**Kick-off: two-cable SF6 ring main unit, 12 kV, 630 A**

Our network customers are renewing small indoor substations. They need a metal-enclosed, SF6 gas-insulated ring main unit for two cables. The left cable needs a circuit breaker, an isolating position and an earthing position. The right cable runs straight to the busbars and is earthed at its far end.

**Volume and cost**
- 600 units a year.
- Factory cost no more than €6,500, instruments included.

**Site**
- At most 800 mm wide, 950 deep and 1,700 high, over handles and everything else that sticks out.
- At most 350 kg, lifted in by crane.
- The operator stands in front. The front must keep fingers out (IP2X).
- No gas work on site, ever.

**Electrical duty**
- 12 kV, 50 Hz, 630 A.
- Withstand 42 kV for one minute and 75 kV impulse.
- Carry 20 kA for 3 s, 50 kA peak.
- 10,000 mechanical operations for the breaker.

**Operation**
- Station supply is 110 V DC. The breaker must be ready to close again within 15 s.
- With the supply lost, all switching must still work by hand, with no more than 250 N on the handle.
- Wrong sequences must be blocked mechanically. The left cable bay opens only when its cable is earthed, the right one only when its cable is dead.
- Isolating and earthing must take separate padlocks.
- An arc inside must blow off away from the operator.

**What it connects to**
- Six single-core 240 mm² cables, 32 mm across, rising from a trench, with screened tee connectors for EN 50181 type C cones (M16).
- Station earth: a flat bar end 30 mm wide with one M10 bolt.
- Panel instruments to IEC 61554, and 5 A measuring circuits.

Layout, processes and suppliers are open. Please come back with a concept, the numbers behind it, and a plain statement of what still has to be tested.

---

## What the duty asks of the layout

The load cases are:
- 630 A continuously, and 20 kA for 3 s.
- Gas pressure on the tank walls.
- A full hand on the handle: 250 N at 0.4 m is 100 N m.
- The shock of 10,000 breaker operations.

Three tee connectors, 76 mm across at 95 mm pitch, take 266 mm. A bay of 325 mm holds them, and two bays with side flanges make 696 mm. Cables and connectors stand low in front, the mechanisms sit above them, and the gas tank lies behind.

| Choice | Taken | Rejected | Why |
|---|---|---|---|
| Breaking the current | vacuum interrupters | gas-blast contacts | their arc would foul gas that is never renewed |
| Tank | one for both bays | one per bay | three busbars crossing between tanks need six more bushings; the cost aim rules that out |
| Isolating and earthing | one three-position blade set | two switches | a second set of blades and another sealed shaft |
| Closing energy | spring, wound by motor or hand | direct solenoid | 70 J in about 40 ms is 1.75 kW, and it is useless without supply |
| Tank wall | 3 mm with ribs | 8 mm plain | about 80 kg more, which uses up the mass limit |

## A tank that is never opened

The gas stands at 0.4 bar over atmosphere. A plain 3 mm side wall, 480 mm deep, would see pL²/(2t²) = 0.04 × 480²/18 = 512 MPa. Between ribs with 155 mm clear the same sum gives 53 MPa. Nineteen folded ribs and a centre frame brace the box. I estimate about 140 MPa at the worst places, such as the 257 mm below the lowest side rib, to be proved by a pressure test. At 62 °C the gas would reach 0.6 bar, and these places their yield at 210 MPa, so the ribs must be worked out again for the gas temperature at 630 A.

The wall is stainless 304. It welds gas-tight and is non-magnetic, which matters where steel closes round a single phase.

Only two moving shafts pass through the wall, each with two O-rings and a ball bearing. Latches, motor, coils and dampers stay outside, within reach. The pole cams, tappets and blades inside must run on their first grease. A bursting disc in the floor opens behind a partition, and the gas leaves through slots in the rear sheet.

## Carrying 630 A

The left cable feeds a bushing, a copper rod, the blades, the interrupter, two copper ropes and the busbar. A second rod leads down to the right bushing. Rods are 20 mm round (314 mm²) and busbars 30 × 10. The narrowest copper outside a joint is beside a busbar's unused hole: about 182 mm², or 3.5 A/mm².

Phases stand 115 mm apart, so 68 mm interrupters leave 47 mm of gas between them. The contacts open 9 mm. A spring behind each adds 3.5 mm of wipe and presses with 188 N/mm × 10.5 mm = 1,970 N when closed.

## Closing fast, stopping softly

The closing spring pulls on a 31 mm crank, from 275 to 2,110 N. Between latch and closed position it gives about 70 J. Its torque peaks at 43 N m. The gearmotor gives 24 × 50/20 = 60 N m at 24°/s, so 190° takes 8 s. By hand the same peak is 17 N m.

A cam lifts a rocker, which turns the main shaft by 105°. Three pole cams then push the contacts together. Two pawls on one latch wheel hold the charged and the closed position. Oil dampers take what energy is left in either direction.

## Two ports, one blade shaft

A single port turned both ways would be cheaper, but isolating and earthing could not then be padlocked separately. There are two ports. Each turns 150°, and a Geneva wheel makes that 49° at the blade shaft. Its rim bars the second port while the first is in use.

After the first 50° of a closing stroke a toggle spring passes dead centre and throws the blades with 23 J. The handle's socket lets the shaft run 100° ahead, so a slow hand can't slow the blades.

More locks guard the sequence:
- A bar from the main shaft enters the disconnector's disc while the breaker is closed.
- A sector on the earthing shaft holds the left cover's hook.
- A solenoid lock holds the right cover until its cable is dead.

## Materials and processes at 600 a year

This volume pays for moulds on cast resin, not for press tools on cabinet sheets. Cost also limits stainless steel mainly to the tank, its fittings and the vacuum parts. The cabinet is mild steel.

| Pieces | Material | Process | What it asks of the shape |
|---|---|---|---|
| Visible cabinet sheets | DC01, 1.5 and 2 mm | laser, fold, powder coat | inside bends equal to thickness; captive nuts |
| Hidden frame sheets | galvanised DX51D | laser, fold | no welding |
| Tank, ribs | 304, 3 mm | laser, fold, weld | floor, front and roof in one sheet |
| Bushings, posts, pushrods, switch shaft | cast epoxy | pressure gelation | waisted inserts |
| Rods, bars, blades | copper ETP | bend or saw, drill, plate | silver or tin at the joints |
| Interrupter envelope | alumina | press, fire, grind | ground only where brazed |
| Cranks, rocker | C45, 42CrMo4 | laser, ream | flat outlines |
| Cams, latch wheel, pawls | 16MnCr5 | mill, turn or laser; case harden | stock left for grinding |
| Mechanism plates | S355, 5 mm | laser, ream | bearing seats bored to size |

The main bought parts are the relay, meters, indicators, transformers, motor, coils, dampers, bearings, seals, bursting disc, cover lock and cable connectors.

## Order of assembly

1. Bolt up floor pan, partition, earth bar, divider and sills.
2. Weld the tank with its rear open. Fit bushings, left rods and blades, then the breaker, built on its own beam, and last the right rods and the desiccant.
3. Weld on the rear wall, leak test, pump out and fill. The tank must be pumped out inside a vacuum chamber: outside air on an empty tank would load the walls 2.5 times as hard as the gas does.
4. Set the tank on the base. Add the switch mechanism, the shelf and the breaker mechanism, each built on the bench.
5. Add cable fittings, control gear, roof and side sheets, then the wiring.
6. Fit covers, interlocks, fascias and handle.

## Against the brief

The changes called for in the tank's section, in this table and under the weak spots aren't yet in the model that follows. All of them hold up its release.

| Target | Verdict |
|---|---|
| 800 × 950 × 1,700 mm | met: about 709 × 823 × 1,458 over handle, keys and lugs; 1,485 high with the lugs raised |
| 350 kg, lifted by crane | estimated at 270 kg, on two lifting lugs; to be weighed |
| 42 kV, 75 kV impulse | to be tested; about 40 mm of gas to earth, 35 at the ribs |
| 630 A; 20 kA for 3 s, 50 kA peak | to be tested; not shown for an earth fault, which leaves the star bar only through stainless steel: a copper way out to the earth link has to be worked out |
| 10,000 breaker operations | to be tested |
| Ready within 15 s | met by calculation: 8 s; motor, coils, relay, indicators and lock are all for 110 V DC |
| Switching without supply | met: the handle winds the spring and drives both ports, the buttons lift the pawls |
| 250 N on the handle | estimated at 140 N (55 N m at 0.4 m, opening the disconnector); to be tested |
| Blocked sequences | missed: while the disconnector is held in mid-swing, the breaker can still be closed; a live left cable can be earthed; the right cable can be made live while its bay is open; the rest to be tested. A rod from the disconnector's disc must block the close pawl except at the ends of the swing. Trapped keys must let the left cable be earthed, and stay earthed, only with its far end locked open, and free the right cover only with the disconnector locked open and the right cable's far end locked to earth; both far ends need matching locks. The rod's way up to the pawl and the places of the locks have to be worked out |
| Separate padlocks | met: one shutter at each port |
| Arc blows off away from the operator | tank: provided, to be tested; cable bays: missed, they have no vent to the rear. Each needs a blow-out flap in the partition, its size to be worked out, that opens only to the rear and so keeps the bursting disc's gas out; the left cover has no vents, as they would blow at the operator; how warm that bay gets at 630 A is to be tested |
| No gas work on site | welded tank; leak rate to be tested |
| IP2X front | to be tested: about 12 mm at the open ports, against a 12.5 mm probe |
| Cones, earth bar, 5 A circuits | cones and bar met: type C with M16, cleats for cables of 26 to 38 mm; 30 mm bar end with an 11 mm hole. 5 A circuits missed: at 630 A the 600/5 A transformers give 5.25 A, over their rating and the ammeters' scale; both must become 800/5 A |
| IEC 61554 instruments | met: ammeters 48 × 48 mm, indicators 96 × 48 mm, and a relay of 72 × 144 mm in a cut-out of 68 × 138 mm; a smaller relay with a cut-out of 62 × 124 mm would fit none of the standard's sizes |
| €6,500 | not costed; served by the single tank, coated mild steel and folded sheets without press tools; parts and hours have to be priced |

**Weak spots, all still open**
- The breaker depends on its grease. I estimate 4 J to spare when the contacts come home at a friction of 0.10, and none at 0.12. Stalled short of its latch it can't trip, so needle bearings on hardened journals must replace the bushes of the cam and rocker shafts; the gain has to be worked out, and with it whether the closing damper can stop what friction no longer takes.
- The blades run home on the toggle alone up to a contact friction of about 0.23. Beyond that the handle must finish the stroke. The friction of worn contacts has to be measured, and a stronger toggle spring worked out if it is higher.
- The closing spring's hooks reach 900 MPa, an estimated safety of only 1.08 for unlimited life. A thicker spring has no room: 2 mm is left to the crank and 2.7 mm to the tank. Screwed-in end plugs must replace the hooks; their shape has to be worked out and proved over 10,000 closings.
- The position flag fills only about half of its upper window. Its band must begin at a radius of 80 mm, not 90.

design.py (build123d, millimetres) builds the pieces and their assembly, and ends with product, the parts list, where each made piece names the folder of its shop programs. Its other words: bodies: what moves as one, the first standing still; joins: how the copies of a body hold; joints: a tree, each at 0 in the pose drawn; stops: copies that meet at the end of a range; loops: pins that close a linkage; couples: gears, screws, belts and cables; followers: pushed along until they touch; springs: their two ends; cables: drawn only; order: each copy with the way it comes from, and how far; show: about six seconds of the product at work; stands: false if it is held, hung or bolted down; mounted: what a wall, door or bench holds; comes_out: pulls right out; pushed: stays until it is moved on; yearly: how many are made in a year; spec: the ratings, loads, sizes and flows of such a product; drives: what moves each axis; tools: tool points with their payload; harnesses: wires and cables with their ends, holds and runs, cut to length; fills: oil, gas, sand, potting or vacuum in a vessel, not drawn. Part 1 of 10:

FILE: design.py
"""Two-bay SF6 ring main unit, 12 kV 630 A: a vacuum breaker bay on the left, a direct cable bay on the right."""
from collections import defaultdict
from functools import cache
from math import acos, atan2, cos, degrees, dist, pi, radians, sin, tan

from build123d import *


def polar(centre, radius, angle):
    return (centre[0] + radius * cos(radians(angle)), centre[1] + radius * sin(radians(angle)))


def shift(point, by, times=1):
    return tuple(p + times * b for p, b in zip(point, by))


def heading(a, b):
    return degrees(atan2(b[1] - a[1], b[0] - a[0]))


def meet(a, from_a, b, from_b):
    """The point at these distances from a and b, to the right of the line from a to b."""
    span = dist(a, b)
    return polar(a, from_a, heading(a, b) - degrees(acos((span**2 + from_a**2 - from_b**2) / (2 * span * from_a))))


def grid(us, vs):
    return [(u, v) for u in us for v in vs]


def both(half, middle=0):
    return (middle - half, middle + half)


ZERO = (0, 0)
CLEAR = {3: 3.4, 4: 4.5, 5: 5.5, 6: 6.6, 8: 9, 10: 11, 12: 13.5}
CLINCH_HOLE = {4: 5.4, 6: 8.7}
GAS_THREAD = 13.16  # G1/4
PITCH = {3: 0.5, 4: 0.7, 6: 1, 8: 1.25, 10: 1.5, 12: 1.75, GAS_THREAD: 1.337, 14: 1.5, 16: 2}
TAP_DRILL = {3: 2.5, 4: 3.3, 6: 5, 8: 6.8, 10: 8.5, 12: 10.2, GAS_THREAD: 11.8, 14: 12.5, 16: 14}
RUN, TIGHT, DRIVEN, PLAY = 0.05, 0.03, 0.05, 0.3  # off a running shaft; on a pressed one; on a turned one that only its fit holds; along a shaft

# Cabinet. Places on the front are (x, z), places on the side (y, z).
BAY, DEPTH, HEIGHT, SIDE_FLANGE = 325, 780, 1450, 23
SHEET, SKIN, RAIL_T = 2, 1.5, 3
STILE_BOLTS = grid([111], (131, 479, 746))
TANK_STUDS = grid((300, 762), (881, 1401))
PARTITION_BOLTS = grid([454], (18, 81, 346, 612))
GEAR_BOLTS = grid([262], (956, 1327))
CHANNEL_Y, FOOT_BOLT_ZS = 683, (12, 31)
PAN_BOLTS, CHANNEL_BOLTS, SHELF_BOLT = grid([146], FOOT_BOLT_ZS), grid([CHANNEL_Y], FOOT_BOLT_ZS), (81, 831)
ROOF_SCREW, RAIL_SCREWS = (126, 1431), grid((62, 124), [1121])
KNOCKOUTS = [((112, 1169), 34), ((442, 1150), 46)]
FLANGE_HOLE_X = 13
ANCHOR_YS, TOP_HOLE_YS = (130, 665), (90, 220)
REAR_BOLT_ZS, REAR_SLOT_Z = (58, 850), 1367
PAN_Y, PAN_Z = 40, 44
PARTITION_Y = 434
REAR_SHEET_Z = 880
STILE_ZS, STILE_FLANGE, STILE_HOLE_X = (50, 790), 24, 311
DIVIDER_X = 13
DIVIDER_YS, DIVIDER_ZS = (240, 380), (220, 560)
SHELF_Z, SHELF_STUDS = 845, grid(both(200), [830])
ROOF_STUDS, ROOF_SCREW_XS, ROOF_SCREW_Y = grid((-100, 200), [1422]), both(110), 34
SILL_Z, SILL_FLANGE, SILL_BOLTS = 78, 18, grid((27, 298), [13])

# Covers and fascia
PANEL_W, PANEL_D = 322, 20
COVER_ZS, LOWER_ZS, UPPER_ZS = (58, 824), (830, 1135.5), (1138.5, HEIGHT)
COVER_SCREWS = grid(both(137.5), [809])
TONGUE_XS, TONGUE_W = both(100), 30
COVER_FOOT = PAN_Y - 4 * SHEET  # the bottom flange keeps fingers from under a cover, and meets the sill when it tilts
FINGER_Y, FINGER_W, FINGER_H, FINGER_PLAY = 28.5, 5, 10, 1  # of a cover's foot hooks, in the sill's flange
COVER_PIVOT, COVER_HEEL = (PAN_Y - SILL_FLANGE, SILL_Z), (COVER_FOOT, COVER_ZS[0])
COVER_TILT = -heading(COVER_PIVOT, COVER_HEEL) - degrees(acos((SILL_FLANGE - SHEET) / dist(COVER_PIVOT, COVER_HEEL)))
HOOK_Z, HOOK_REACH, HOOK_T, HOOK_SHOULDER = 774, 80, 3, 27
THUMB_ZS = (1126, 1148)
LABELS, LABEL_SIZE = [(-162.5, 792), (143, 792)], (97, 52)
LOCK, LOCK_FACE, LOCK_SCREWS, LOCK_BOLT_Y, LOCK_THROW = (240, 769), (60, 50), grid(both(39), [18]), 49, 14
NAME_PLATE, NAME_PLATE_SIZE = (158, 1273), (111, 66)
DATA_PLATE, DATA_PLATE_SIZE = (-115.5, 968), (62, 94)
AMMETERS, METER_CASE = [(240, 1276), (289, 1276), (240, 1225)], 44.6
FAULT_INDICATORS, LIVE_INDICATOR = [(-63, 1276), (157, 915)], (254, 1174)
RELAY, RELAY_CUTOUT, CASE_PLAY = (-43, 991), (68, 138), 0.2
SOCKET_PLATE, SOCKETS, SOCKET_SCREWS = (-78, 861), grid((-29, 0, 29), [1]), grid(both(58), [4])
GAUGE = (273, 1381)
FLAG_WINDOWS = [(-259, 1049), (-284, 909)]
SHUTTER_X, SHUTTER_ZS, SHUTTER_TRAVEL, SHUTTER_TAB = -211, (1013, 870), 24, 36
SHUTTER_STUDS = grid((-12, 12), [24])
HANDLE_X, HANDLE_Z, HANDLE_YS, HANDLE_D = -346, 1365, (329, 650), 27
SOCKET_DS, SOCKET_DEPTH, SOCKET_SLOT, SOCKET_CHORDS, SOCKET_LEAD = (17.5, 20.5), 45, (7, 15), (5.5, 6.5), 100
SOCKET_ENDS, DRIVE_PIN, DRIVE_SEAT = (24, 30), 6, 5.98
CHARGING_NOTCH = [((0, -4), (0, 4.5)), ((-8.5, -4), (0, 4.5))]
LEVER_Y, LEVER_ZS, LEVER_D = 468, (902, 1388), 16
CLIP_YS = (400, 580)
LUG_Y, LUG_W, LUG_T, LUG_LIFT, LUG_PIN = 488, 60, 5, 27, (0, 2)
LUG_SLOT = (LUG_T + 1, LUG_W + 2)

# Tank
TANK_YS, TANK_ZS, WALL, WALL_INSET = (285, 777), (625, 1440), 3, 6
STUD_FACE = TANK_YS[0] - WALL_INSET
INNER_X = BAY - WALL_INSET - WALL
INNER_YS = (TANK_YS[0] + WALL, TANK_YS[1] - WALL_INSET - WALL)
INNER_ZS = (TANK_ZS[0] + WALL, TANK_ZS[1] - WALL)
RIB_W, RIB_H, REAR_RIB_H, LONG_RIB, SHORT_RIB, RIB_X, FLOOR_RIB_Y = 50, 18, 26, 470, 300, 161, 380
CROSS_RIB_ZS, SIDE_RIB_ZS = (825, 1030, 1235), (910, 1115, 1320)  # the gas strains the walls to 140 MPa, and bulges them by 1.5
POST_BEAM_YS = (407, 753)
FRAME_XS = (2, 7)
RELIEF, RELIEF_BORE, RELIEF_D = (161, 600), 80, 130
RELIEF_T, RELIEF_RING_T, MEMBRANE_T, RELIEF_GROOVE, RELIEF_GROOVE_DEPTH, RELIEF_THREAD = 15.5, 6, 0.4, (86, 94), 2.3, 9.5
RELIEF_BOLTS = [polar(ZERO, 57, 60 * k) for k in range(6)]
FILL_VALVE, EARTH_STUD, DESICCANT = (180, 1381), (110, 372), (161, 490)
BONDED_SEAL, VALVE_BOSS_H, GAS_SPIGOT, GAS_BORE, GAS_THREAD_DEPTH = (13.7, 20.6, 2), 25, 7, 8, 13
GAUGE_SEAT = 40
GAUGE_STEM_H = TANK_YS[0] - GAUGE_SEAT - BONDED_SEAL[2]
GAS_BAR = 0.4
TANK_LUG_T, BRACKET_T, CLAMP_PLATE_T, STUD_D, STUD_RUN_OUT = 12, 6, 5, 18, 2

# Cables and bushings
BUSHING_X, BUSHING_Z, BUSHING_PITCH = 161, 700, 95
TRIO = (-BUSHING_PITCH, 0, BUSHING_PITCH)
CABLE_XS = [side * BUSHING_X + x for side in (-1, 1) for x in TRIO]
BUSHING_STUDS = grid((-135, -47.5, 47.5, 135), both(46))
BUSHING_FLANGE, CONE_FOOT, CONE_LENGTH, STEM_INSIDE = 14, 39, 90, 55
CONE_TIP = CONE_FOOT + CONE_LENGTH
STEM_WAIST, STEM_THREADS = (38, 62), [(16, CONE_TIP, CONE_TIP - 30), (12, -STEM_INSIDE, 24 - STEM_INSIDE)]
SCREEN_R, SCREEN_T, SCREEN_ZS, SCREEN_TAP_Z, SCREEN_TAP_D, SCREEN_TAP_H = 22, 1, (-10, 36), 28, 8, 14
CABLE_Y, CABLE_D, CABLE_ZS = 135, 32, (4, 520)
CABLE_RAIL_Y, CLEAT_Z, CLEAT_CAP, TRANSFORMER_Z, FOOT_HOLES, FOOT_THREAD = 185, 210, 25, 370, both(28), 18
GLAND_SCREWS = grid(both(110), both(52))
EARTH_BAR_Z, EARTH_BAR_LENGTH, EARTH_BAR_BOLTS = 120, 560, both(190)
EARTH_SECTION, EARTH_SPACER = (30, 6, 0.5), (11, 22, 20)
EARTH_BAR_Y = PARTITION_Y - EARTH_SPACER[2] - EARTH_SECTION[1]
BAR_END_XS = (*both(EARTH_BAR_LENGTH / 2 - 15), *both(EARTH_BAR_LENGTH / 2 - 45))  # bar end 30, DIN 43673
SCREEN_BOLT_XS = sorted((*both(155), *both(72), *both(38)))
EARTH_BAR_HOLES = sorted((*EARTH_BAR_BOLTS, EARTH_STUD[0], *BAR_END_XS, *SCREEN_BOLT_XS))

# Control gear and wiring
GEAR_PLATE_X, GEAR_PLATE_Y, GEAR_PLATE_ZS, GEAR_STUDS = 45, STUD_FACE - SHEET, (935, 1345), grid([60], (956, 1327))
DIN_RAIL, DIN_RAIL_LENGTH, DIN_SCREWS = (190, 1040), 225, both(100)
DUCT_ZS, DUCT_SCREWS, DUCT_X = (960, 1130), both(75), -299
DUCT, SIDE_DUCT, SLOT_PITCH, POLE_PITCH = (200, 40, 60), (200, 25, 40), 25, 6.2
SLOT_XS = [DIN_RAIL[0] + SLOT_PITCH * (k - 3.5) for k in range(8)]
BLOCK_XS, RAIL_FACE = SLOT_XS[2:], GEAR_PLATE_Y - 7.5
CLAMP_Y, BREAKER_CLAMP_Y, TRUNK_Y = RAIL_FACE - 12, RAIL_FACE - 27, GEAR_PLATE_Y - 17
SHELF_GROMMETS = {"supply": (26, 245), "transformers": (-2, 180), "left screens": (-28, 245), "right screens": (294, 245), "left fibres": (-2, 215), "right fibres": (26, 215)}
GROMMET_HOLE, SUPPLY_GLAND, LOCK_SOCKET, LOCK_SOCKET_W = 16, (40, 245), (90, 40), 13
TIE_MOUNT, TIE_PITCH, TOP_TIE_Z, RING_T = (19, 5), 125, 790, 0.8
SCREEN_TAP, SCREEN_LEAD_Z = (TANK_YS[0] - SCREEN_TAP_Z, BUSHING_Z + SCREEN_R + SCREEN_TAP_H), 780
SENSOR_Z, SENSOR_PORT, SENSOR_STRAP = 255, 27, (7.6, 1.5, 19)
METER_DEPTH, METER_STUDS, INDICATOR_DEPTH, RELAY_DEPTH = 46, grid(both(12), [0]), 70, 90
RELAY_SOCKETS, LIVE_SOCKETS = {5: (19, 21), 4: (19, -33)}, {3: (-28, 0), 4: (26, 0)}  # by their poles
FAULT_SOCKET, FIBRE_PORTS = (35, 10), grid((17, 25, 33), [-12])
BOARD_XS, BOARD_YS, BOARD_T, BOARD_LIFT, SOCKET_PINS = both(65), (-14, 36), 1.6, 12, grid(both(2.5), [0])

# Live parts
PHASE_YS, PHASE_PITCH = (435, 550, 665), 115
ANGLE_OFFSET = 35  # from a bent contact's bolt to the middle of its tongue
CONTACT_T, CONTACT_END = 10, 2
BUS_SECTION, TONGUE_SECTION, STAR_SECTION = (30, CONTACT_T, 3), (25, CONTACT_T, 3), (30, 8, 2)  # copper bar with rounded edges
BLADE_YS = [y - ANGLE_OFFSET for y in PHASE_YS]
ROD_D, ROD_BEND, PALM_W, PALM_T, PALM_END, PALM_LENGTH, PALM_TAPER = 20, 30, 39, 8, 18, 42, 22
POST_H, POST_Z, INSERT_D, INSERT_H, INSERT_WAIST, INSERT_THREAD = 90, 686, 18, 25, (11, 17), 17
BUS_Z, BUS_HOLE_XS = SIDE_RIB_ZS[1], CABLE_XS[3:5]
BOTTLE_Z, BOTTLE_D, CAP_H, ENVELOPE_H, STEM_D, DISC_T = 1028, 68, 12, 106, 20, 6
FIXED_STEM_H, MOVING_STEM_H, STEM_BASE, BELLOWS_H = 46, 88, 6, 36
GAP, WIPE = 9, 3.5
CAP_T, BRAZE_GAP, COLLAR_D, SHOULDER_D, DISC_D, DISC_SLOT, SPIGOT_D, SPIGOT_H = 1.5, 0.1, 24, 27, 42, 3, 10, 2
END_CAP, BELLOWS_SHIELD = (64.5, CAP_H, CAP_T, COLLAR_D), (42.6, 18, 0.8, STEM_D)  # across, high, thick, hole
BELLOWS_DS, LEDGE_ZS, SHIELD_T = (26, 36), (38, 44), 0.8
SHIELD_INSIDE = [(22.5, -32), (26.2, -32), (26.2, 0), (27.7, 2.5), (27.7, 4.5), (26.2, 7), (26.2, 16), (22.7, 20)]
LEDGE_D = 2 * (SHIELD_INSIDE[1][0] + SHIELD_T + BRAZE_GAP)
MOVING_STEM_Z, LID_Z = FIXED_STEM_H + 2 * DISC_T + GAP, STEM_BASE + 2 * CAP_H + ENVELOPE_H
SHOULDER_Z = LID_Z - CAP_T - BELLOWS_H - BELLOWS_SHIELD[2]
FIXED_THREAD, MOVING_THREAD = (10, 0, 24), (10, MOVING_STEM_H, MOVING_STEM_H - 19)
BRAID_T, FERRULE, ROPE_D, PUSHROD_H, HEAD_H = 8, (23, 38), 15, 67, 22
TAPPET_Z, TAPPET_BORE_H, TAPPET_FLANGE_Z, WIPE_PIN_Z = 1260, 66, 68, 1270
TAPPET_D, TAPPET_BORE, TAPPET_NECK, GUIDE_D, POLE_PIN, ANCHOR_NECK = 40, 33, 30, 46, 8, 11
FORK_W, FORK_Z, WIPE_SLOT = 12.4, TAPPET_FLANGE_Z + 6, 8.3
WIPE_SLOT_ZS = [WIPE_PIN_Z - TAPPET_Z + (WIPE_SLOT - POLE_PIN) / 2 - TIGHT + travel for travel in (0, GAP + WIPE + 0.4)]
POLE_CAM_R, POLE_CAM_RISE, POLE_ROLLER_R, POLE_PIN_ANGLE, POLE_SHAFT_Y = 20, (10, 115), 10, 70, 732
STEM_TOP = BOTTLE_Z + FIXED_STEM_H + 2 * DISC_T + GAP + MOVING_STEM_H
HEAD_Z = STEM_TOP + BRAID_T + PUSHROD_H
BEAM_Z, BEAM_W, BEAM_T, BEAM_YS = 1283, 100, 4, (294, 738)
WEB_YS = [PHASE_YS[0] + (k - 0.5) * PHASE_PITCH for k in range(4)]
POLE_PLATE_T, POLE_PLATE_BOLTS = 10, grid((400, 510, 590, 700), [1312])
TERMINAL_W, TERMINAL_T, TERMINAL_EDGE, TERMINAL_SCREWS, TERMINAL_THREAD = 32, 16, 2, both(9), 16
FOOT_STUDS, HANGER_BOLTS = grid(both(26), [35]), grid(both(78), [132])
ARM_BOLTS = grid([-84], both(18))

# Axes; all run along y. Angles count anticlockwise, seen from the front.
MAIN, MAIN_SWING = (-161, 1376), 105
CAM = (-211, 1218)
BREAKER_POINTER_ANGLE, SPRING_POINTER_ANGLE = 15, 190
POLE_ROLLER_Z = MAIN[1] - POLE_CAM_R - POLE_ROLLER_R
CLOSE_BUTTON, OPEN_BUTTON, BUTTON_TRAVEL, BUTTON_THREAD = (-211, 1278), (-211, 1315), 10, 15
DISCONNECTOR, EARTHING = (-210, 1050), (-210, 897)
MODULE, WHEEL_TEETH, PINION_TEETH = 2, 50, 20
CHARGE_ANGLE, MOTOR_ANGLE = 173, -60
CHARGE, MOTOR = (polar(CAM, MODULE * (WHEEL_TEETH + PINION_TEETH) / 2, a) for a in (CHARGE_ANGLE, MOTOR_ANGLE))

# Both mechanisms. A *_Y is the rear face of a part on a shaft.
PLATE_T, FRONT_PLATE_Y, REAR_PLATE_Y = 5, 125, 205
PLATE_FACE = FRONT_PLATE_Y - PLATE_T
PILLAR_H = REAR_PLATE_Y - PLATE_T - FRONT_PLATE_Y
SHAFT_D, BUSH_D, HUB_D, LEVER_T, LINK_T, CRANK_R, CROSS_PIN = 20, 24, 32, 12, 6, 25, 5
JOURNAL, FORK_PLAY, CRANK_PIN, CRANK_WALL, PIVOT_D, PEG_D, PEG_NECK = SHAFT_D - RUN, 0.5, 10, 6, 8, 4, 11.5
OUTER_Y, FIRST_Y, LAST_Y, BEHIND_Y = 116.7, 139.3, 197.7, 220.3
SHAFT_END_Y, MAIN_SHAFT_Y, DRIVE_PIN_Y = 208, 228, 24
SEAL_Y, SEAL_LAND, SEAL_GROOVES, SEAL_GROOVE = 252, 48, (-2, 8), (25, 4)
BEARING_YS = (257, 269)
BORE_GROOVE, SHAFT_GROOVE = (44.5, 1.85), (19, 1.3)  # DIN 472 42, DIN 471 20
SHAFT_GROOVE_YS = [(BEARING_YS[0] - SHAFT_GROOVE[1], BEARING_YS[0]), (BEARING_YS[1], BEARING_YS[1] + SHAFT_GROOVE[1])]
CLIP_GROOVE = (6, 0.75)  # DIN 6799 6
MECHANISM_POST_D, MECHANISM_POST_H, POST_THREAD = 20, TANK_YS[0] - REAR_PLATE_Y, 18

# Breaker mechanism
CHARGED, CLOSED = 190, 320  # turn of the cam shaft at the close pawl and at the trip pawl
GEAR_W, ROCKER_Y, LIMIT_CAM_Y, INTERLOCK_Y = 16, 184.7, 87.5, 76
POINTER_Y, POINTER_HUB, POINTER_FACE, POINTER_T, STUB_D, STUB_FLAT, STUB_SEAT = 25, 20, 16, 3, 10, 4, 12
BAR_Y, STEM_END_Y, BUTTON_Y = INTERLOCK_Y - LEVER_T - PLAY, 206, 14
BACKLASH, ROOT_R, WHEEL_DOWELS, WHEEL_DOWEL_FLOOR = 0.15, 0.38 * MODULE, grid(both(17), [0]), 3
WHEEL_HUB, LATCH_PIN_Z, STOUT_PIN = 16, 22.2, 8  # a full hand on the handle, 100 N m, puts 220 N m on these two hubs once the spring is latched
WHEEL_TURN = (CHARGE_ANGLE + (CHARGE_ANGLE + 180 / PINION_TEETH) * PINION_TEETH / WHEEL_TEETH) % (360 / WHEEL_TEETH)
AUXILIARY_CAM_ANGLE, LIMIT_CAM_ANGLE = -30, 137
CAM_BASE, ROLLER_R, CAM_RISE, CAM_DROP = 22, 11, (195, 305), 327
ROCKER, ROLLER_ARM, BUFFER_ARM, BUFFER_ARM_ANGLE = shift(CAM, (45, 62)), 63, 45, 12
SPRING_CRANK_R, SPRING_CRANK_ANGLE, SPRING_PIN = 36, 202, 12
CLOSING_CRANK_R, CLOSING_SEAT = 31, 16
MAIN_CRANK_ANGLE, INTERLOCK_ANGLE = heading(MAIN, ROCKER) + MAIN_SWING / 2, MAIN_SWING / 2
ROLLER = meet(CAM, CAM_BASE + ROLLER_R, ROCKER, ROLLER_ARM)
MAIN_PIN, INTERLOCK_PIN = polar(MAIN, CRANK_R, MAIN_CRANK_ANGLE), polar(MAIN, CRANK_R, INTERLOCK_ANGLE)
ROCKER_SWING = 2 * (heading(ROCKER, MAIN) - heading(ROCKER, MAIN_PIN))
INTERLOCK_STROKE = 2 * (INTERLOCK_PIN[1] - MAIN[1])
OPENING_PIN = polar(MAIN, SPRING_CRANK_R, SPRING_CRANK_ANGLE)
BUFFER = polar(polar(ROCKER, BUFFER_ARM, BUFFER_ARM_ANGLE), 21, BUFFER_ARM_ANGLE - 90)
DAMPER_ANGLE = MAIN_CRANK_ANGLE + 66  # square to the crank where it first strikes
DAMPER = polar(MAIN_PIN, CRANK_PIN / 2 + CRANK_WALL, DAMPER_ANGLE)
DAMPER_D, DAMPER_ZS, DAMPER_STROKE, DAMPER_LIFT, DAMPER_ROD, DAMPER_BUTTON, DAMPER_NUT_H = 14, (5, 70), 10, 10, (4.8, 30), 10, 6
DAMPER_BLOCK_XS, DAMPER_BLOCK_SECTION, DAMPER_BOLTS = (8, 28), (45, 25), grid([18], both(15))
BEAK, BEAK_R = polar(ZERO, 51.5, 7), 2
BRAKE_ANGLE, BRAKE_LEAN, BRAKE_ARM, BRAKE_W, BRAKE_STROKE, BRAKE_SET_BACK = 45, 138, 75, 16, 9.5, 30
BRAKE_NOSE = polar(CAM, 52.5, BRAKE_ANGLE)
BRAKE_FLANK = (BRAKE_W - DAMPER_BUTTON * cos(radians(BRAKE_LEAN - BRAKE_ANGLE))) / 2 / sin(radians(BRAKE_LEAN - BRAKE_ANGLE))
BRAKE_PIVOT, BRAKE = polar(BRAKE_NOSE, -BRAKE_ARM, BRAKE_LEAN), polar(BRAKE_NOSE, BRAKE_FLANK + BRAKE_STROKE, BRAKE_ANGLE)
BRAKE_STOP = polar(polar(BRAKE_PIVOT, 25, BRAKE_LEAN), (BRAKE_W + CROSS_PIN) / 2 + TIGHT, BRAKE_LEAN + 90)
BRAKE_Y = REAR_PLATE_Y + 2 * LINK_T
SPRING_REACH, CLOSING_REACH = 24, 32  # from the opening and the closing crank to the groove of its pin
CLOSING_Y, HOOK_GROOVE_W, PIN_GROOVE_DEPTH, POST_GROOVE_DEPTH, PIN_SHOULDER = BEHIND_Y + CLOSING_REACH, 10, 2.5, 1.5, 1.5
LATCH_ROOT, LATCH_R, LATCH_TIP, TRIP_ANGLE, PAWL_TAIL = 28, 31, 34, -20, 10
CLOSE_PAWL = (CAM[0] - LATCH_R, CLOSE_BUTTON[1] - PAWL_TAIL)
TRIP_REACH = (OPEN_BUTTON[1] - PAWL_TAIL - polar(CAM, LATCH_R, TRIP_ANGLE)[1]) / cos(radians(TRIP_ANGLE))
TRIP_PAWL = polar(polar(CAM, LATCH_R, TRIP_ANGLE), TRIP_REACH, TRIP_ANGLE + 90)
HOLD_PAWL, RATCHET_TEETH, RATCHET_RS = shift(CAM, (-29, -56)), 20, (24, 28)  # the pivot lies outside the teeth, so that their load draws the pawl in
HOLD_REACH, CLOSE_REACH = 55.5, CLOSE_PAWL[1] - CAM[1]
CLOSE_PAWL_Y, TRIP_PAWL_Y, HOLD_PAWL_Y = 114, 106, 137
PIVOT_SEAT, PIVOT_THREAD = 10, (-16, -6)
POSTS = {"Short pivot": (16, HOLD_PAWL_Y - LINK_T - FRONT_PLATE_Y), "Close pivot": (30, PLATE_FACE - CLOSE_PAWL_Y),  # the collar: across and long
         "Long pivot": (30, PLATE_FACE - TRIP_PAWL_Y), "Guide post": (16, PLATE_FACE - BAR_Y)}
CLOSE_PEG, TRIP_PEG, HOLD_PEG, PAWL_SPRING_SPAN = (14, 1.5), (-30, 1.5), (-15, -6), 44
CLOSE_ANCHOR, TRIP_ANCHOR, HOLD_ANCHOR = (polar(shift(pawl, peg), PAWL_SPRING_SPAN, angle) for pawl, peg, angle in
                                          ((CLOSE_PAWL, CLOSE_PEG, 90), (TRIP_PAWL, TRIP_PEG, 90), (HOLD_PAWL, HOLD_PEG, 114)))
COILS, COIL_SCREWS, COIL_STROKE = [(shift(CLOSE_PAWL, (-4, 32)), 0), (shift(TRIP_PAWL, (60, -4)), 90)], (-18, -38), 4
COIL_XS, COIL_W, COIL_H, COIL_HEAD, COIL_AMPS = (-62, -10), 44, 36, 20, 2.3  # a pawl takes up to 130 N
COIL_Y = PLATE_FACE - COIL_H / 2
MICROSWITCHES, SWITCH_HOLES, SWITCH_LIFT, LOBE = [(MAIN, 180), (CAM, 235)], grid([37], both(11)), 32, 2
MOTOR_SCREWS, MOTOR_TILT = [polar(ZERO, 26, 120 * k + 60) for k in range(3)], 12
GUIDE_POSTS = [shift(CAM, (-10, -62)), shift(MAIN, (45, -16))]
BAR_PEG, SPRING_POST, BAR_SPRING_Y = shift(MAIN, (35, -37)), shift(MAIN, (35, -162)), BAR_Y - LINK_T + PEG_NECK
BREAKER_PILLARS = [shift(CAM, p) for p in ((94, -84), (-84, -84), (-84, 172), (134, 134), (-86, 50))]
BREAKER_POSTS = [shift(CAM, p) for p in ((240, 0), (190, 172), (-55, -84), (-55, 172))]
CLOSING_PIN, CLOSING_ANCHOR, OPENING_ANCHOR = polar(CAM, CLOSING_CRANK_R, 0), BREAKER_POSTS[0], BREAKER_PILLARS[4]
EAR_LENGTH, EAR_RS = 60, (36, 14)
COUPLING_YS, COUPLING_PINS = (208.3, 248), (218, 238)

# Three-position mechanism and switch
SWITCH, SWITCH_SWING = (DISCONNECTOR[0], (DISCONNECTOR[1] + EARTHING[1]) / 2), 50
GENEVA_R = dist(SWITCH, EARTHING) * sin(radians(SWITCH_SWING / 2))
GENEVA_Y, GENEVA_T, GENEVA_PIN_Y, GENEVA_SPIGOT, FLAG_Y, FLAG_THREAD = 232, 10, 242, 28, 26, 12
PORT_SWING, GENEVA_REST, GENEVA_SLOT, TOGGLE_SPAN = 150, 173, 11, 152
DEAD_CENTRE = 50  # early in the swing, so that the spring takes over while the blades are still wide open
TOGGLE_ANGLES = (-DEAD_CENTRE, PORT_SWING - DEAD_CENTRE)
TOGGLE_REACHES = [dist(polar(ZERO, CRANK_R, angle), (TOGGLE_SPAN, 0)) for angle in TOGGLE_ANGLES]
TOGGLE_Y = LAST_Y - LEVER_T - PLAY - LINK_T / 2
TOGGLE_COLLAR, TOGGLE_ROD, SWIVEL_SEAT, SWIVEL_SEAT_W, LOCK_DISC_R, NOTCH_R = 31, 168, 9, 33, 45, 23
BAR_NOSE, BAR_GUIDE_BEND, BAR_GUIDE_FOOT, BAR_GUIDE_BOLTS = 10, 8, (both(56), (14, 34)), grid(both(44), [24])
STOP_R, STOP_BUFFER_D = 24, 28
TOGGLE_STOPS = [polar(polar(ZERO, STOP_R, angle), (CRANK_PIN + STOP_BUFFER_D) / 2 + CRANK_WALL, angle + side) for angle, side in zip(TOGGLE_ANGLES, both(90))]
BLOCKING_PIN, BLOCKING_Y, BLOCKING_TRAVEL = shift(EARTHING, (HOOK_T / 2, -84)), SHEET + HOOK_REACH, 26
BLOCKING_D, BLOCKING_NOSE, PIN_BRACKET_YS, PIN_BRACKET_BOLTS = 12, 36, (85, 159), grid(both(70), (101, 143))
BLOCKING_CLIP = PIN_BRACKET_YS[1] + BLOCKING_TRAVEL - BLOCKING_Y
SWITCH_PILLARS = [(-292, 880), (-292, 1085), (-115, 1098), (-62, 950)]
SWITCH_POSTS = [(-262, 1096), (-266, 868), (-62, 1096), (-100, 868)]
HINGE, BLADE_ANGLE, BLADE_T, BLADE_W, BLADE_REACH = (MAIN[0], 860), 45, 6, 25, 132
PINCH_R, CONTACT_R, BLADE_LEVER_T, DRIVE_PEG_D, SWITCH_ARM_T = 90, 106, 8, 14, 16
BLADE_EDGE, PIVOT_HOLE, PINCH, DISC_SPRING_H, BLADE_SPACER = 1.5, 8.1, 0.2, 1.05, (8.4, 14)
STAR_FACE, PEG_WAIST, SPINDLE_SQUARE = FRAME_XS[0] - STAR_SECTION[1], (4, 12), (14, 35)
SWITCH_SHAFT_YS, SWITCH_ARM_ANGLE = (310, 735.7), heading(SWITCH, HINGE)
SWITCH_ARM = dist(SWITCH, HINGE) * sin(radians(BLADE_ANGLE)) / sin(radians(BLADE_ANGLE + SWITCH_SWING))
SWITCH_ARM_YS = [y - CONTACT_T / 2 - BLADE_T - BLADE_LEVER_T - 1 for y in BLADE_YS]

# Springs that pull: from the middle of each pin to the middle of the hook's wire
HOOKS = {"Closing spring": (11.5, 13), "Opening spring": (6.8, 9.8), "Pawl spring": (1.95, 1.95), "Interlock spring": (1.95, 1.95)}
INITIAL_TENSION = {"Closing spring": 140, "Opening spring": 55}  # N, wound in
# Coil springs: wire, outside, active coils, length at no force, fitted length
SPRINGS = {
    # 275 to 2110 N, 900 MPa in the hooks. A closing stroke gives 70 J: 32 go into the contact, return and opening springs, 18 to 30 into friction, the rest into a damper.
    "Closing spring": (9, 60, 17, 229, dist(CLOSING_PIN, CLOSING_ANCHOR) + sum(HOOKS["Closing spring"])),
    "Opening spring": (3.6, 31, 28, 142, dist(OPENING_PIN, OPENING_ANCHOR) + sum(HOOKS["Opening spring"])),  # 95 to 260 N
    "Pawl spring": (0.9, 8, 24, 36, PAWL_SPRING_SPAN + sum(HOOKS["Pawl spring"])),
    "Interlock spring": (0.9, 8, 64, 73, dist(BAR_PEG, SPRING_POST) + sum(HOOKS["Interlock spring"])),
    "Blocking spring": (1, 11, 16, 76, PIN_BRACKET_YS[1] - RAIL_T - BLOCKING_Y - BLOCKING_NOSE),
    "Toggle spring": (5.3, 32, 11.5, 123, TOGGLE_REACHES[0] - TOGGLE_COLLAR - SWIVEL_SEAT),  # 945 N open, 1320 at dead centre, 175 closed
    "Button spring": (1, 11, 20, 90, PILLAR_H - 0.7 - 1.6),
    "Contact spring": (6, 32, 4, 53, 46),
    "Return spring": (4, 54, 2.5, 58, 38),
}

# Standard parts
HEXAGON = {3: 5.5, 4: 7, 5: 8, 6: 10, 8: 13, 10: 16, 12: 18, DAMPER_D: 17}
BOLT_HEAD = {5: 3.5, 6: 4, 8: 5.3, 10: 6.4, 12: 7.5}
NUT_HEIGHT = {4: 3.2, 6: 5.2, 8: 6.8, 10: 8.4}
LOCK_NUT_HEIGHT = {4: (3.2, 5), 8: (6.8, 9.2)}
PAN_HEAD = {3: (5.6, 2.4), 4: (8, 3.1), 5: (9.5, 3.7), 6: (12, 4.6)}
WASHER = {4: (4.3, 9, 0.8), 6: (6.4, 12, 1.6), 8: (8.4, 16, 1.6), 10: (10.5, 20, 2)}
CONICAL_WASHER = {6: (6.4, 14, 1.7), 8: (8.4, 18, 2.2), 10: (10.5, 23, 2.7), 12: (13, 29, 3.2)}  # DIN 6796, as tightened
LOCK_WASHER = {3: (3.2, 6, 0.8), 4: (4.3, 8, 1), 6: (6.4, 11, 1.4), 8: (8.4, 15, 1.6), 10: (10.5, 18, 1.8)}  # DIN 6798 A, as tightened
CONTACT_WASHER = (6.4, 17, 3)  # DIN 7349


# ---------------------------------------------------------------- Features that many pieces share

def drill(spots, d, plane=Plane.XY, span=(-1500, 1500)):
    with BuildSketch(plane.offset(span[0])) as holes:
        with Locations(*spots):
            Circle(d / 2)
    extrude(holes.sketch, span[1] - span[0], mode=Mode.SUBTRACT)


def tapped(size, mouth, end, spots=(ZERO,), plane=Plane.XY):
    """Blind threads from the mouth to their end, drilled three pitches deeper."""
    beyond = 3 * PITCH[size] * (1 if end > mouth else -1)
    drill(spots, size, plane, sorted((mouth, end)))
    drill(spots, TAP_DRILL[size], plane, sorted((mouth, end + beyond)))


def boss(spots, d, span, plane=Plane.XY):
    with BuildSketch(plane.offset(span[0])) as rounds:
        with Locations(*spots):
            Circle(d / 2)
    extrude(rounds.sketch, span[1] - span[0])


def window(spots, w, h, plane=Plane.XY, span=(-1500, 1500), radius=0):
    with BuildSketch(plane.offset(span[0])) as openings:
        with Locations(*spots):
            RectangleRounded(w, h, radius) if radius else Rectangle(w, h)
    extrude(openings.sketch, span[1] - span[0], mode=Mode.SUBTRACT)


def block(xs, ys, zs, mode=Mode.ADD):
    with Locations((sum(xs) / 2, sum(ys) / 2, sum(zs) / 2)):
        Box(*(abs(b - a) for a, b in (xs, ys, zs)), mode=mode)


def cross_hole(z, angle, d=CROSS_PIN, reach=30):
    drill([ZERO], d, Plane(origin=(0, 0, z), z_dir=(*polar(ZERO, 1, angle), 0)), both(reach))


def turn(*profile, mode=Mode.ADD):
    """A closed (radius, z) profile, revolved about z; a third number rounds that corner."""
    with BuildSketch(Plane.XZ) as section:
        Polygon(*[p[:2] for p in profile], align=None)
        for r, z, radius in [p for p in profile if len(p) == 3]:
            fillet(section.vertices().sort_by_distance((r, z, 0))[0], radius)
    revolve(section.sketch, Axis.Z, mode=mode)


def stepped(*steps, start=0, lead=0.5):
    """A shaft along z from (diameter, z where it ends) steps, with a lead-in at both ends."""
    profile, z = [], start
    for d, end in steps:
        profile += [(d / 2, z), (d / 2, end)]
        z = end
    first, last = profile[0][0], profile[-1][0]
    turn((0, start), (first - lead, start), (first, start + lead), *profile[1:-1], (last, z - lead), (last - lead, z), (0, z))


def hub_on(z, length=LEVER_T, way=1):
    """A hub for a cross pin; its foot is eased for the hardening."""
    turn(*[(r, z + way * h) for r, h in (ZERO, (HUB_D / 2 + 0.6, 0), (HUB_D / 2, 0.6), (HUB_D / 2, length), (0, length))])


def hook_groove(r, z, depth):
    """Takes a spring's hook, on a pin of this radius."""
    near, far = both(HOOK_GROOVE_W / 2, z)
    turn((r, near), (r - depth, near + 3, 2), (r - depth, far - 3, 2), (r, far), mode=Mode.SUBTRACT)


def outline(*corners, mode=Mode.ADD):
    """A polygon in a sketch, whichever way round its corners are given."""
    area = sum(a[0] * b[1] - a[1] * b[0] for a, b in zip(corners, corners[1:] + corners[:1]))
    Polygon(*(corners if area > 0 else corners[::-1]), align=None, mode=mode)


def patch(us, vs, radius=0, mode=Mode.ADD):
    """A rectangle in a sketch, from edge to edge."""
    with Locations((sum(us) / 2, sum(vs) / 2)):
        w, h = abs(us[1] - us[0]), abs(vs[1] - vs[0])
        RectangleRounded(w, h, radius, mode=mode) if radius else Rectangle(w, h, mode=mode)


def arm(a, b, width, mode=Mode.ADD):
    """A bar with round ends in a sketch, from centre to centre."""
    with Locations(((a[0] + b[0]) / 2, (a[1] + b[1]) / 2)):
        SlotCenterToCenter(dist(a, b), width, rotation=heading(a, b), mode=mode)


def tapered_arm(a, big, b, small):
    """The same with a radius for each end."""
    aim, flank = heading(a, b), degrees(acos((big - small) / dist(a, b)))
    with BuildLine() as rim:
        hub, eye = CenterArc(a, big, aim + flank, 360 - 2 * flank), CenterArc(b, small, aim - flank, 2 * flank)
        Line(hub @ 1, eye @ 0)
        Line(eye @ 1, hub @ 0)
    make_face(rim.edges())


def sector(inner, outer, first, last):
    """A part of a ring in a sketch."""
    with BuildLine() as rim:
        for r in (inner, outer):
            ThreePointArc(*(polar(ZERO, r, a) for a in (first, (first + last) / 2, last)))
        for a in (first, last):
            Line(polar(ZERO, inner, a), polar(ZERO, outer, a))
    make_face(rim.edges())


def soften(blank, hollow, proud=0):
    """Rounds the hollow and the proud corners of a sketch's outline."""
    face, corners = blank.face(), defaultdict(list)
    for corner in map(Vector, face.outer_wire().vertices()):
        a, b = ((edge % end) * (1 - 2 * end) for edge in face.outer_wire().edges() for end in (0, 1) if (edge @ end - corner).length < 1e-4)
        if a.get_angle(b) < 165:
            corners[proud if face.is_inside(corner + (a + b).normalized() * 0.05) else hollow].append(corner)
    for radius in filter(None, corners):
        fillet([blank.vertices().sort_by_distance(corner)[0] for corner in corners[radius]], radius)


def tray(plane, us, vs, t, way=1, left=0, right=0, low=0, high=0):
    """Folded sheet, inside radius t. The web's outer face lies on the plane; metal and flanges go toward way along its normal.
    us and vs are outside sizes. A flange is its outside length, or (length, from, to) along its edge."""
    us = (us[0] + 2 * t * bool(left), us[1] - 2 * t * bool(right))
    vs = (vs[0] + 2 * t * bool(low), vs[1] - 2 * t * bool(high))
    up = plane.z_dir * way
    with BuildSketch(plane) as web:
        patch(us, vs)
    extrude(web.sketch, t, dir=up)
    for flange, across, along, edge, side, span in ((left, plane.x_dir, plane.y_dir, us[0], -1, vs), (right, plane.x_dir, plane.y_dir, us[1], 1, vs),
                                                    (low, plane.y_dir, plane.x_dir, vs[0], -1, us), (high, plane.y_dir, plane.x_dir, vs[1], 1, us)):
        if flange:
            length, start, end = flange if isinstance(flange, tuple) else (flange, *span)
            with BuildSketch(Plane(plane.origin + across * edge + along * start, across * side, (across * side).cross(up))) as fold:
                with Locations((0, 2 * t)):
                    Circle(2 * t)
                    Circle(t, mode=Mode.SUBTRACT)
                patch((0, 2 * t), (0, 2 * t), mode=Mode.INTERSECT)
                patch((t, 2 * t), (2 * t, length))
            extrude(fold.sketch, end - start, dir=along)


def ring(bore, outside, height):
    with BuildPart() as part:
        with BuildSketch():
            Circle(outside / 2)
            Circle(bore / 2, mode=Mode.SUBTRACT)
        extrude(amount=height)
    return part.part


def cup(d, height, t, hole):
    """Drawn from sheet, inside radius 3 t."""
    with BuildPart() as part:
        turn((hole / 2, 0), (d / 2, 0, 4 * t), (d / 2, height), (d / 2 - t, height), (d / 2 - t, t, 3 * t), (hole / 2, t))
    return part.part


def flat_bar(section, path):
    """Bar of (width, thickness, edge radius), bent the flat way along the path, inside radius one thickness."""
    width, t, edge = section
    start, knee, onward = map(Vector, path[:3])
    with BuildLine(mode=Mode.PRIVATE) as line:
        FilletPolyline(*path, radius=1.5 * t)
    with BuildSketch(Plane(start, onward - knee, knee - start), mode=Mode.PRIVATE) as end:
        RectangleRounded(t, width, edge)
    sweep(end.sketch, line.wire())


def about(centre, points):
    return [shift(p, centre, -1) for p in points]


# ---------------------------------------------------------------- Cabinet: the sheets lie as in the product
# The cut edges of all sheets are broken 0.2 to 0.5, and drawn square

def side_sheet(left):
    """Origin: the front bottom corner of the web's inner face."""
    with BuildPart() as part:
        tray(Plane.YZ, (0, DEPTH), (0, HEIGHT), SHEET, -1, *[SIDE_FLANGE] * 4)
        drill(STILE_BOLTS, CLEAR[8], Plane.YZ)
        window(TANK_STUDS, CLEAR[8], 32, Plane.YZ, radius=4)
        drill([*PARTITION_BOLTS, *GEAR_BOLTS, *PAN_BOLTS, *CHANNEL_BOLTS, SHELF_BOLT], CLEAR[6], Plane.YZ)
        drill([ROOF_SCREW, *RAIL_SCREWS], CLEAR[4], Plane.YZ)
        with BuildSketch(Plane.YZ):
            for centre, d in KNOCKOUTS:
                with Locations(centre):
                    Circle(d / 2)
                    Circle(d / 2 - SHEET, mode=Mode.SUBTRACT)
                    Rectangle(d + 2, 3, mode=Mode.SUBTRACT)
        extrude(amount=-SHEET, mode=Mode.SUBTRACT)
        drill(grid([-FLANGE_HOLE_X], ANCHOR_YS), 10, span=(0, SHEET))
        drill(grid([-FLANGE_HOLE_X], TOP_HOLE_YS), CLEAR[8], span=(HEIGHT - SHEET, HEIGHT))
        window([(-FLANGE_HOLE_X, LUG_Y)], *LUG_SLOT, span=(HEIGHT - SHEET, HEIGHT))
        drill(grid([-FLANGE_HOLE_X], REAR_BOLT_ZS), CLINCH_HOLE[6], Plane.XZ, (-DEPTH, SHEET - DEPTH))
        window([(-FLANGE_HOLE_X - 1, REAR_SLOT_Z)], 10, 50, Plane.XZ, (-DEPTH, SHEET - DEPTH), radius=3)
        if left:
            drill(grid(CLIP_YS, [HANDLE_Z]), 4.1, Plane.YZ)
        else:
            mirror(about=Plane.YZ, mode=Mode.REPLACE)
    return part.part


def make_left_side_sheet():
    return side_sheet(left=True)


def make_right_side_sheet():
    return side_sheet(left=False)


def make_floor_pan():
    with BuildPart() as part:
        tray(Plane.XY.offset(PAN_Z), both(BAY), (PAN_Y, PARTITION_Y), SHEET, -1, *[PAN_Z] * 4)
        for x in both(BUSHING_X):
            window([(x, CABLE_Y)], 250, 76, radius=6)
            drill([shift((x, CABLE_Y), p) for p in GLAND_SCREWS], CLINCH_HOLE[6])
        drill(grid([0], DIVIDER_YS), CLINCH_HOLE[6])
        drill([SUPPLY_GLAND], 16.3)  # gland M16
        drill(PAN_BOLTS, CLINCH_HOLE[6], Plane.YZ)
        drill([(side * x, z) for side in (-1, 1) for x, z in SILL_BOLTS], CLINCH_HOLE[6], Plane.XZ)
    return part.part


def make_rear_channel():
    with BuildPart() as part:
        tray(Plane.XY.offset(PAN_Z), both(BAY), both(40), SHEET, -1, *[PAN_Z] * 4)
        drill(grid([0], FOOT_BOLT_ZS), CLINCH_HOLE[6], Plane.YZ)
    return part.part


def make_partition():
    with BuildPart() as part:
        tray(Plane.XZ, both(BAY), (0, TANK_ZS[0]), SHEET, -1, left=36, right=36, high=36)
        drill(about((PARTITION_Y, 0), PARTITION_BOLTS), CLINCH_HOLE[6], Plane.YZ)
        drill([(side * x, z) for side in (-1, 1) for x, z in SILL_BOLTS], CLEAR[6], Plane.XZ)
        drill(grid([0], DIVIDER_ZS), CLINCH_HOLE[6], Plane.XZ)
        drill(grid((*EARTH_BAR_BOLTS, EARTH_STUD[0]), [EARTH_BAR_Z]), CLEAR[10], Plane.XZ)
    return part.part


def make_divider():
    """The wall between the cable bays; its front flange shows between the sills."""
    front = PAN_Y - SHEET
    with BuildPart() as part:
        tray(Plane.YZ.offset(DIVIDER_X), (front, PARTITION_Y), (PAN_Z, SHELF_Z - 5), SHEET, -1,
             left=(2 * DIVIDER_X, PAN_Z + 2 * SHEET, STILE_ZS[1]), right=(2 * DIVIDER_X, 160, 600), low=(2 * DIVIDER_X, 60, 410))
        block((-DIVIDER_X, DIVIDER_X - 2 * SHEET), (front, PAN_Y), (3, PAN_Z + 2 * SHEET))
        with BuildSketch(Plane.YZ):
            patch((TANK_YS[0] - 5, DEPTH), (TANK_ZS[0] - 2, HEIGHT))
            for z in (CLEAT_Z, TRANSFORMER_Z):
                patch((CABLE_RAIL_Y - 1, CABLE_RAIL_Y + 21), both(26, z))
            patch((PARTITION_Y - 28, PARTITION_Y), both(17, EARTH_BAR_Z))
        extrude(amount=DIVIDER_X, mode=Mode.SUBTRACT)
        drill(grid([0], DIVIDER_YS), CLEAR[6])
        drill(grid([0], DIVIDER_ZS), CLEAR[6], Plane.XZ, (-PARTITION_Y, SHEET - PARTITION_Y))
    return part.part


def sill(left):
    with BuildPart() as part:
        tray(Plane.XZ, (DIVIDER_X + 1, BAY - 1), (0, SILL_Z), SHEET, 1, high=SILL_FLANGE)
        drill(SILL_BOLTS, CLEAR[6], Plane.XZ)
        window([(BAY / 2 + x, FINGER_Y - PAN_Y) for x in TONGUE_XS], HOOK_T + FINGER_PLAY, FINGER_W + FINGER_PLAY)
        if left:
            mirror(about=Plane.YZ, mode=Mode.REPLACE)
    return part.part


def make_left_sill():
    return sill(left=True)


def make_right_sill():
    return sill(left=False)


@cache
def make_stile():
    """Holed alike from both ends, so that it serves either side."""
    middle = sum(STILE_ZS) / 2
    with BuildPart() as part:
        tray(Plane.YZ, (PAN_Y, CABLE_RAIL_Y), both(STILE_ZS[1] - middle), SHEET, 1, left=STILE_FLANGE, right=STILE_FLANGE)
        drill([(y, s * (z - middle)) for y, z in STILE_BOLTS for s in (-1, 1)], CLEAR[8], Plane.YZ)
        drill([(BAY - STILE_HOLE_X, s * (z - middle)) for z in (CLEAT_Z, TRANSFORMER_Z) for s in (-1, 1)], CLEAR[6], Plane.XZ, (-CABLE_RAIL_Y, SHEET - CABLE_RAIL_Y))
    return part.part


@cache
def make_cable_rail():
    with BuildPart() as part:
        tray(Plane.XZ, both(BAY - 3), both(25), RAIL_T, -1, low=20, high=20)
        drill([(x + dx, 0) for x in CABLE_XS for dx in FOOT_HOLES] + grid(both(STILE_HOLE_X), [0]), CLEAR[6], Plane.XZ)
    return part.part


@cache
def make_gland_plate():
    with BuildPart() as part:
        with BuildSketch():
            RectangleRounded(276, 126, 4)
        extrude(amount=SHEET)
        drill(grid(TRIO, [0]), 44)
        drill(GLAND_SCREWS, CLEAR[6])
    return part.part


def make_rear_sheet():
    with BuildPart() as part:
        with BuildSketch(Plane.XZ):
            patch(both(BAY + SIDE_FLANGE - 1), (4, REAR_SHEET_Z), 3)
            with Locations((0, 160)), GridLocations(110, 24, 5, 6):  # arc exhaust
                SlotOverall(90, 10, mode=Mode.SUBTRACT)
        extrude(amount=-SHEET)
        drill(grid(both(BAY + FLANGE_HOLE_X), REAR_BOLT_ZS), CLEAR[6], Plane.XZ)
    return part.part


def make_shelf():
    """The floor of the mechanism room; covers and lower fascias close on its front flange."""
    front = (-PANEL_D - SHEET, -PANEL_D)
    with BuildPart() as part:
        tray(Plane.XY, both(BAY), (PANEL_D, STUD_FACE), SHEET, -1, left=27, right=27, low=48, high=27)
        drill(about((0, SHELF_Z), [SHELF_BOLT]), CLINCH_HOLE[6], Plane.YZ)
        drill(about((0, SHELF_Z), SHELF_STUDS), CLEAR[8], Plane.XZ, (-STUD_FACE, SHEET - STUD_FACE))
        for middle in both(BAY / 2):
            drill([(middle + x, z - SHELF_Z) for x, z in COVER_SCREWS], CLINCH_HOLE[6], Plane.XZ, front)
            window([(middle + x, LOWER_ZS[0] + 1 - SHELF_Z) for x in TONGUE_XS], TONGUE_W + 1, 2, Plane.XZ, front)
        window([(EARTHING[0], INTERLOCK_Y - LEVER_T - LINK_T / 2)], 170, LINK_T + 2)  # lets the lock sector through, and no finger
        window([(BLOCKING_PIN[0], HOOK_Z + 28 - SHELF_Z)], 8, 44, Plane.XZ, front)
        drill([(BLOCKING_PIN[0] + x, y) for x, y in PIN_BRACKET_BOLTS], CLINCH_HOLE[6])
        window([(DIVIDER_X - 1, -18)], 8, 28, Plane.XZ, (-STUD_FACE, SHEET - STUD_FACE))
        drill(SHELF_GROMMETS.values(), GROMMET_HOLE)
        window([LOCK_SOCKET], LOCK_SOCKET_W, LOCK_SOCKET_W)
    return part.part

def make_middle_rail():
    """Origin: at the seam of the two fascia tiers, on the front face."""
    seam = sum(THUMB_ZS) / 2
    with BuildPart() as part:
        tray(Plane.XZ.offset(-PANEL_D), both(BAY), (-34, 24), SHEET, -1, left=(118, -28, -2), right=(118, -28, -2), low=20)
        window([(LIVE_INDICATOR[0], LIVE_INDICATOR[1] - seam)], 100, 52, Plane.XZ)
        drill(grid(both(BAY / 2), [z - seam for z in THUMB_ZS]), CLINCH_HOLE[4], Plane.XZ)
        drill(about((0, seam), RAIL_SCREWS), CLINCH_HOLE[4], Plane.YZ)
    return part.part


def make_roof():
    top = HEIGHT - SKIN
    with BuildPart() as part:
        tray(Plane.XY, both(BAY), (PANEL_D, STUD_FACE), SHEET, -1, left=30, right=30, low=20, high=38)
        drill(about((0, top), [ROOF_SCREW]), CLINCH_HOLE[4], Plane.YZ)
        drill(about((0, top), ROOF_STUDS), CLEAR[8], Plane.XZ, (-STUD_FACE, SHEET - STUD_FACE))
        drill([(middle + x, ROOF_SCREW_Y) for middle in both(BAY / 2) for x in ROOF_SCREW_XS], CLINCH_HOLE[4])
    return part.part


def make_gear_plate():
    with BuildPart() as part:
        tray(Plane.XZ, (GEAR_PLATE_X, BAY), GEAR_PLATE_ZS, SHEET, 1, right=32)
        drill(about((GEAR_PLATE_Y + SHEET, 0), GEAR_BOLTS), CLINCH_HOLE[6], Plane.YZ)
        drill(GEAR_STUDS, CLEAR[8], Plane.XZ)
        drill([(DIN_RAIL[0] + x, z) for x, z in grid(DIN_SCREWS, [DIN_RAIL[1]]) + grid(DUCT_SCREWS, DUCT_ZS)], CLINCH_HOLE[4], Plane.XZ)
    return part.part


def make_duct_angle():
    with BuildPart() as part:
        tray(Plane.XZ, (-BAY, DUCT_X + 16), GEAR_PLATE_ZS, SHEET, 1, left=32)
        drill(about((GEAR_PLATE_Y + SHEET, 0), GEAR_BOLTS), CLINCH_HOLE[6], Plane.YZ)
        drill([(DUCT_X, DUCT_ZS[1] + z) for z in DUCT_SCREWS], CLINCH_HOLE[4], Plane.XZ)
    return part.part


def straight_bar(section, length, holes):
    """Lies along x on z = 0."""
    width, t, edge = section
    with BuildPart() as part:
        with BuildSketch(Plane.YZ):
            patch(both(width / 2), (0, t), edge)
        extrude(amount=length / 2, both=True)
        drill(grid(holes, [0]), CLEAR[10])
    return part.part


def make_earth_bar():
    return straight_bar(EARTH_SECTION, EARTH_BAR_LENGTH, EARTH_BAR_HOLES)


@cache
def make_earth_spacer():
    return ring(*EARTH_SPACER)


LINK_DROP, LINK_REACH = TANK_ZS[0] - EARTH_BAR_Z, EARTH_BAR_Y - EARTH_STUD[1] - EARTH_SECTION[1] / 2
EARTH_LINK_PATH = [(0, -15, -EARTH_SECTION[1] / 2), (0, LINK_REACH, -EARTH_SECTION[1] / 2), (0, LINK_REACH, -LINK_DROP - 15)]


def make_earth_link():
    """Origin: on the tank's earth stud."""
    with BuildPart() as part:
        flat_bar(EARTH_SECTION, EARTH_LINK_PATH)
        drill([ZERO], CLEAR[10])
        drill([(0, -LINK_DROP)], CLEAR[10], Plane.XZ)
    return part.part


# ---------------------------------------------------------------- Covers and fascias: origin in the middle of the bay, on the front face, at floor level

def panel(zs, t, tongue=0, foot=PANEL_D, top=PANEL_D):
    tray(Plane.XZ, both(PANEL_W / 2), zs, t, -1, left=PANEL_D, right=PANEL_D, low=foot, high=top)
    for x in TONGUE_XS if tongue else ():
        block(both(TONGUE_W / 2, x), (foot, tongue), (zs[0], zs[0] + t))


def cover_panel():
    panel(COVER_ZS, SHEET, foot=COVER_FOOT)
    drill(COVER_SCREWS, CLEAR[6], Plane.XZ)


def lower_panel():
    panel(LOWER_ZS, SKIN, tongue=30)
    drill([(0, THUMB_ZS[0])], CLEAR[4], Plane.XZ)


def upper_panel():
    panel(UPPER_ZS, SKIN, top=44)
    drill([(0, THUMB_ZS[1])], CLEAR[4], Plane.XZ)
    drill(grid(ROOF_SCREW_XS, [ROOF_SCREW_Y]), CLEAR[4])


LEFT_FACE, RIGHT_FACE = (Plane((x, 0, 0), (1, 0, 0), (0, -1, 0)) for x in (BAY / 2, -BAY / 2))


def make_left_cable_cover():
    with BuildPart() as part:
        cover_panel()
    return part.part
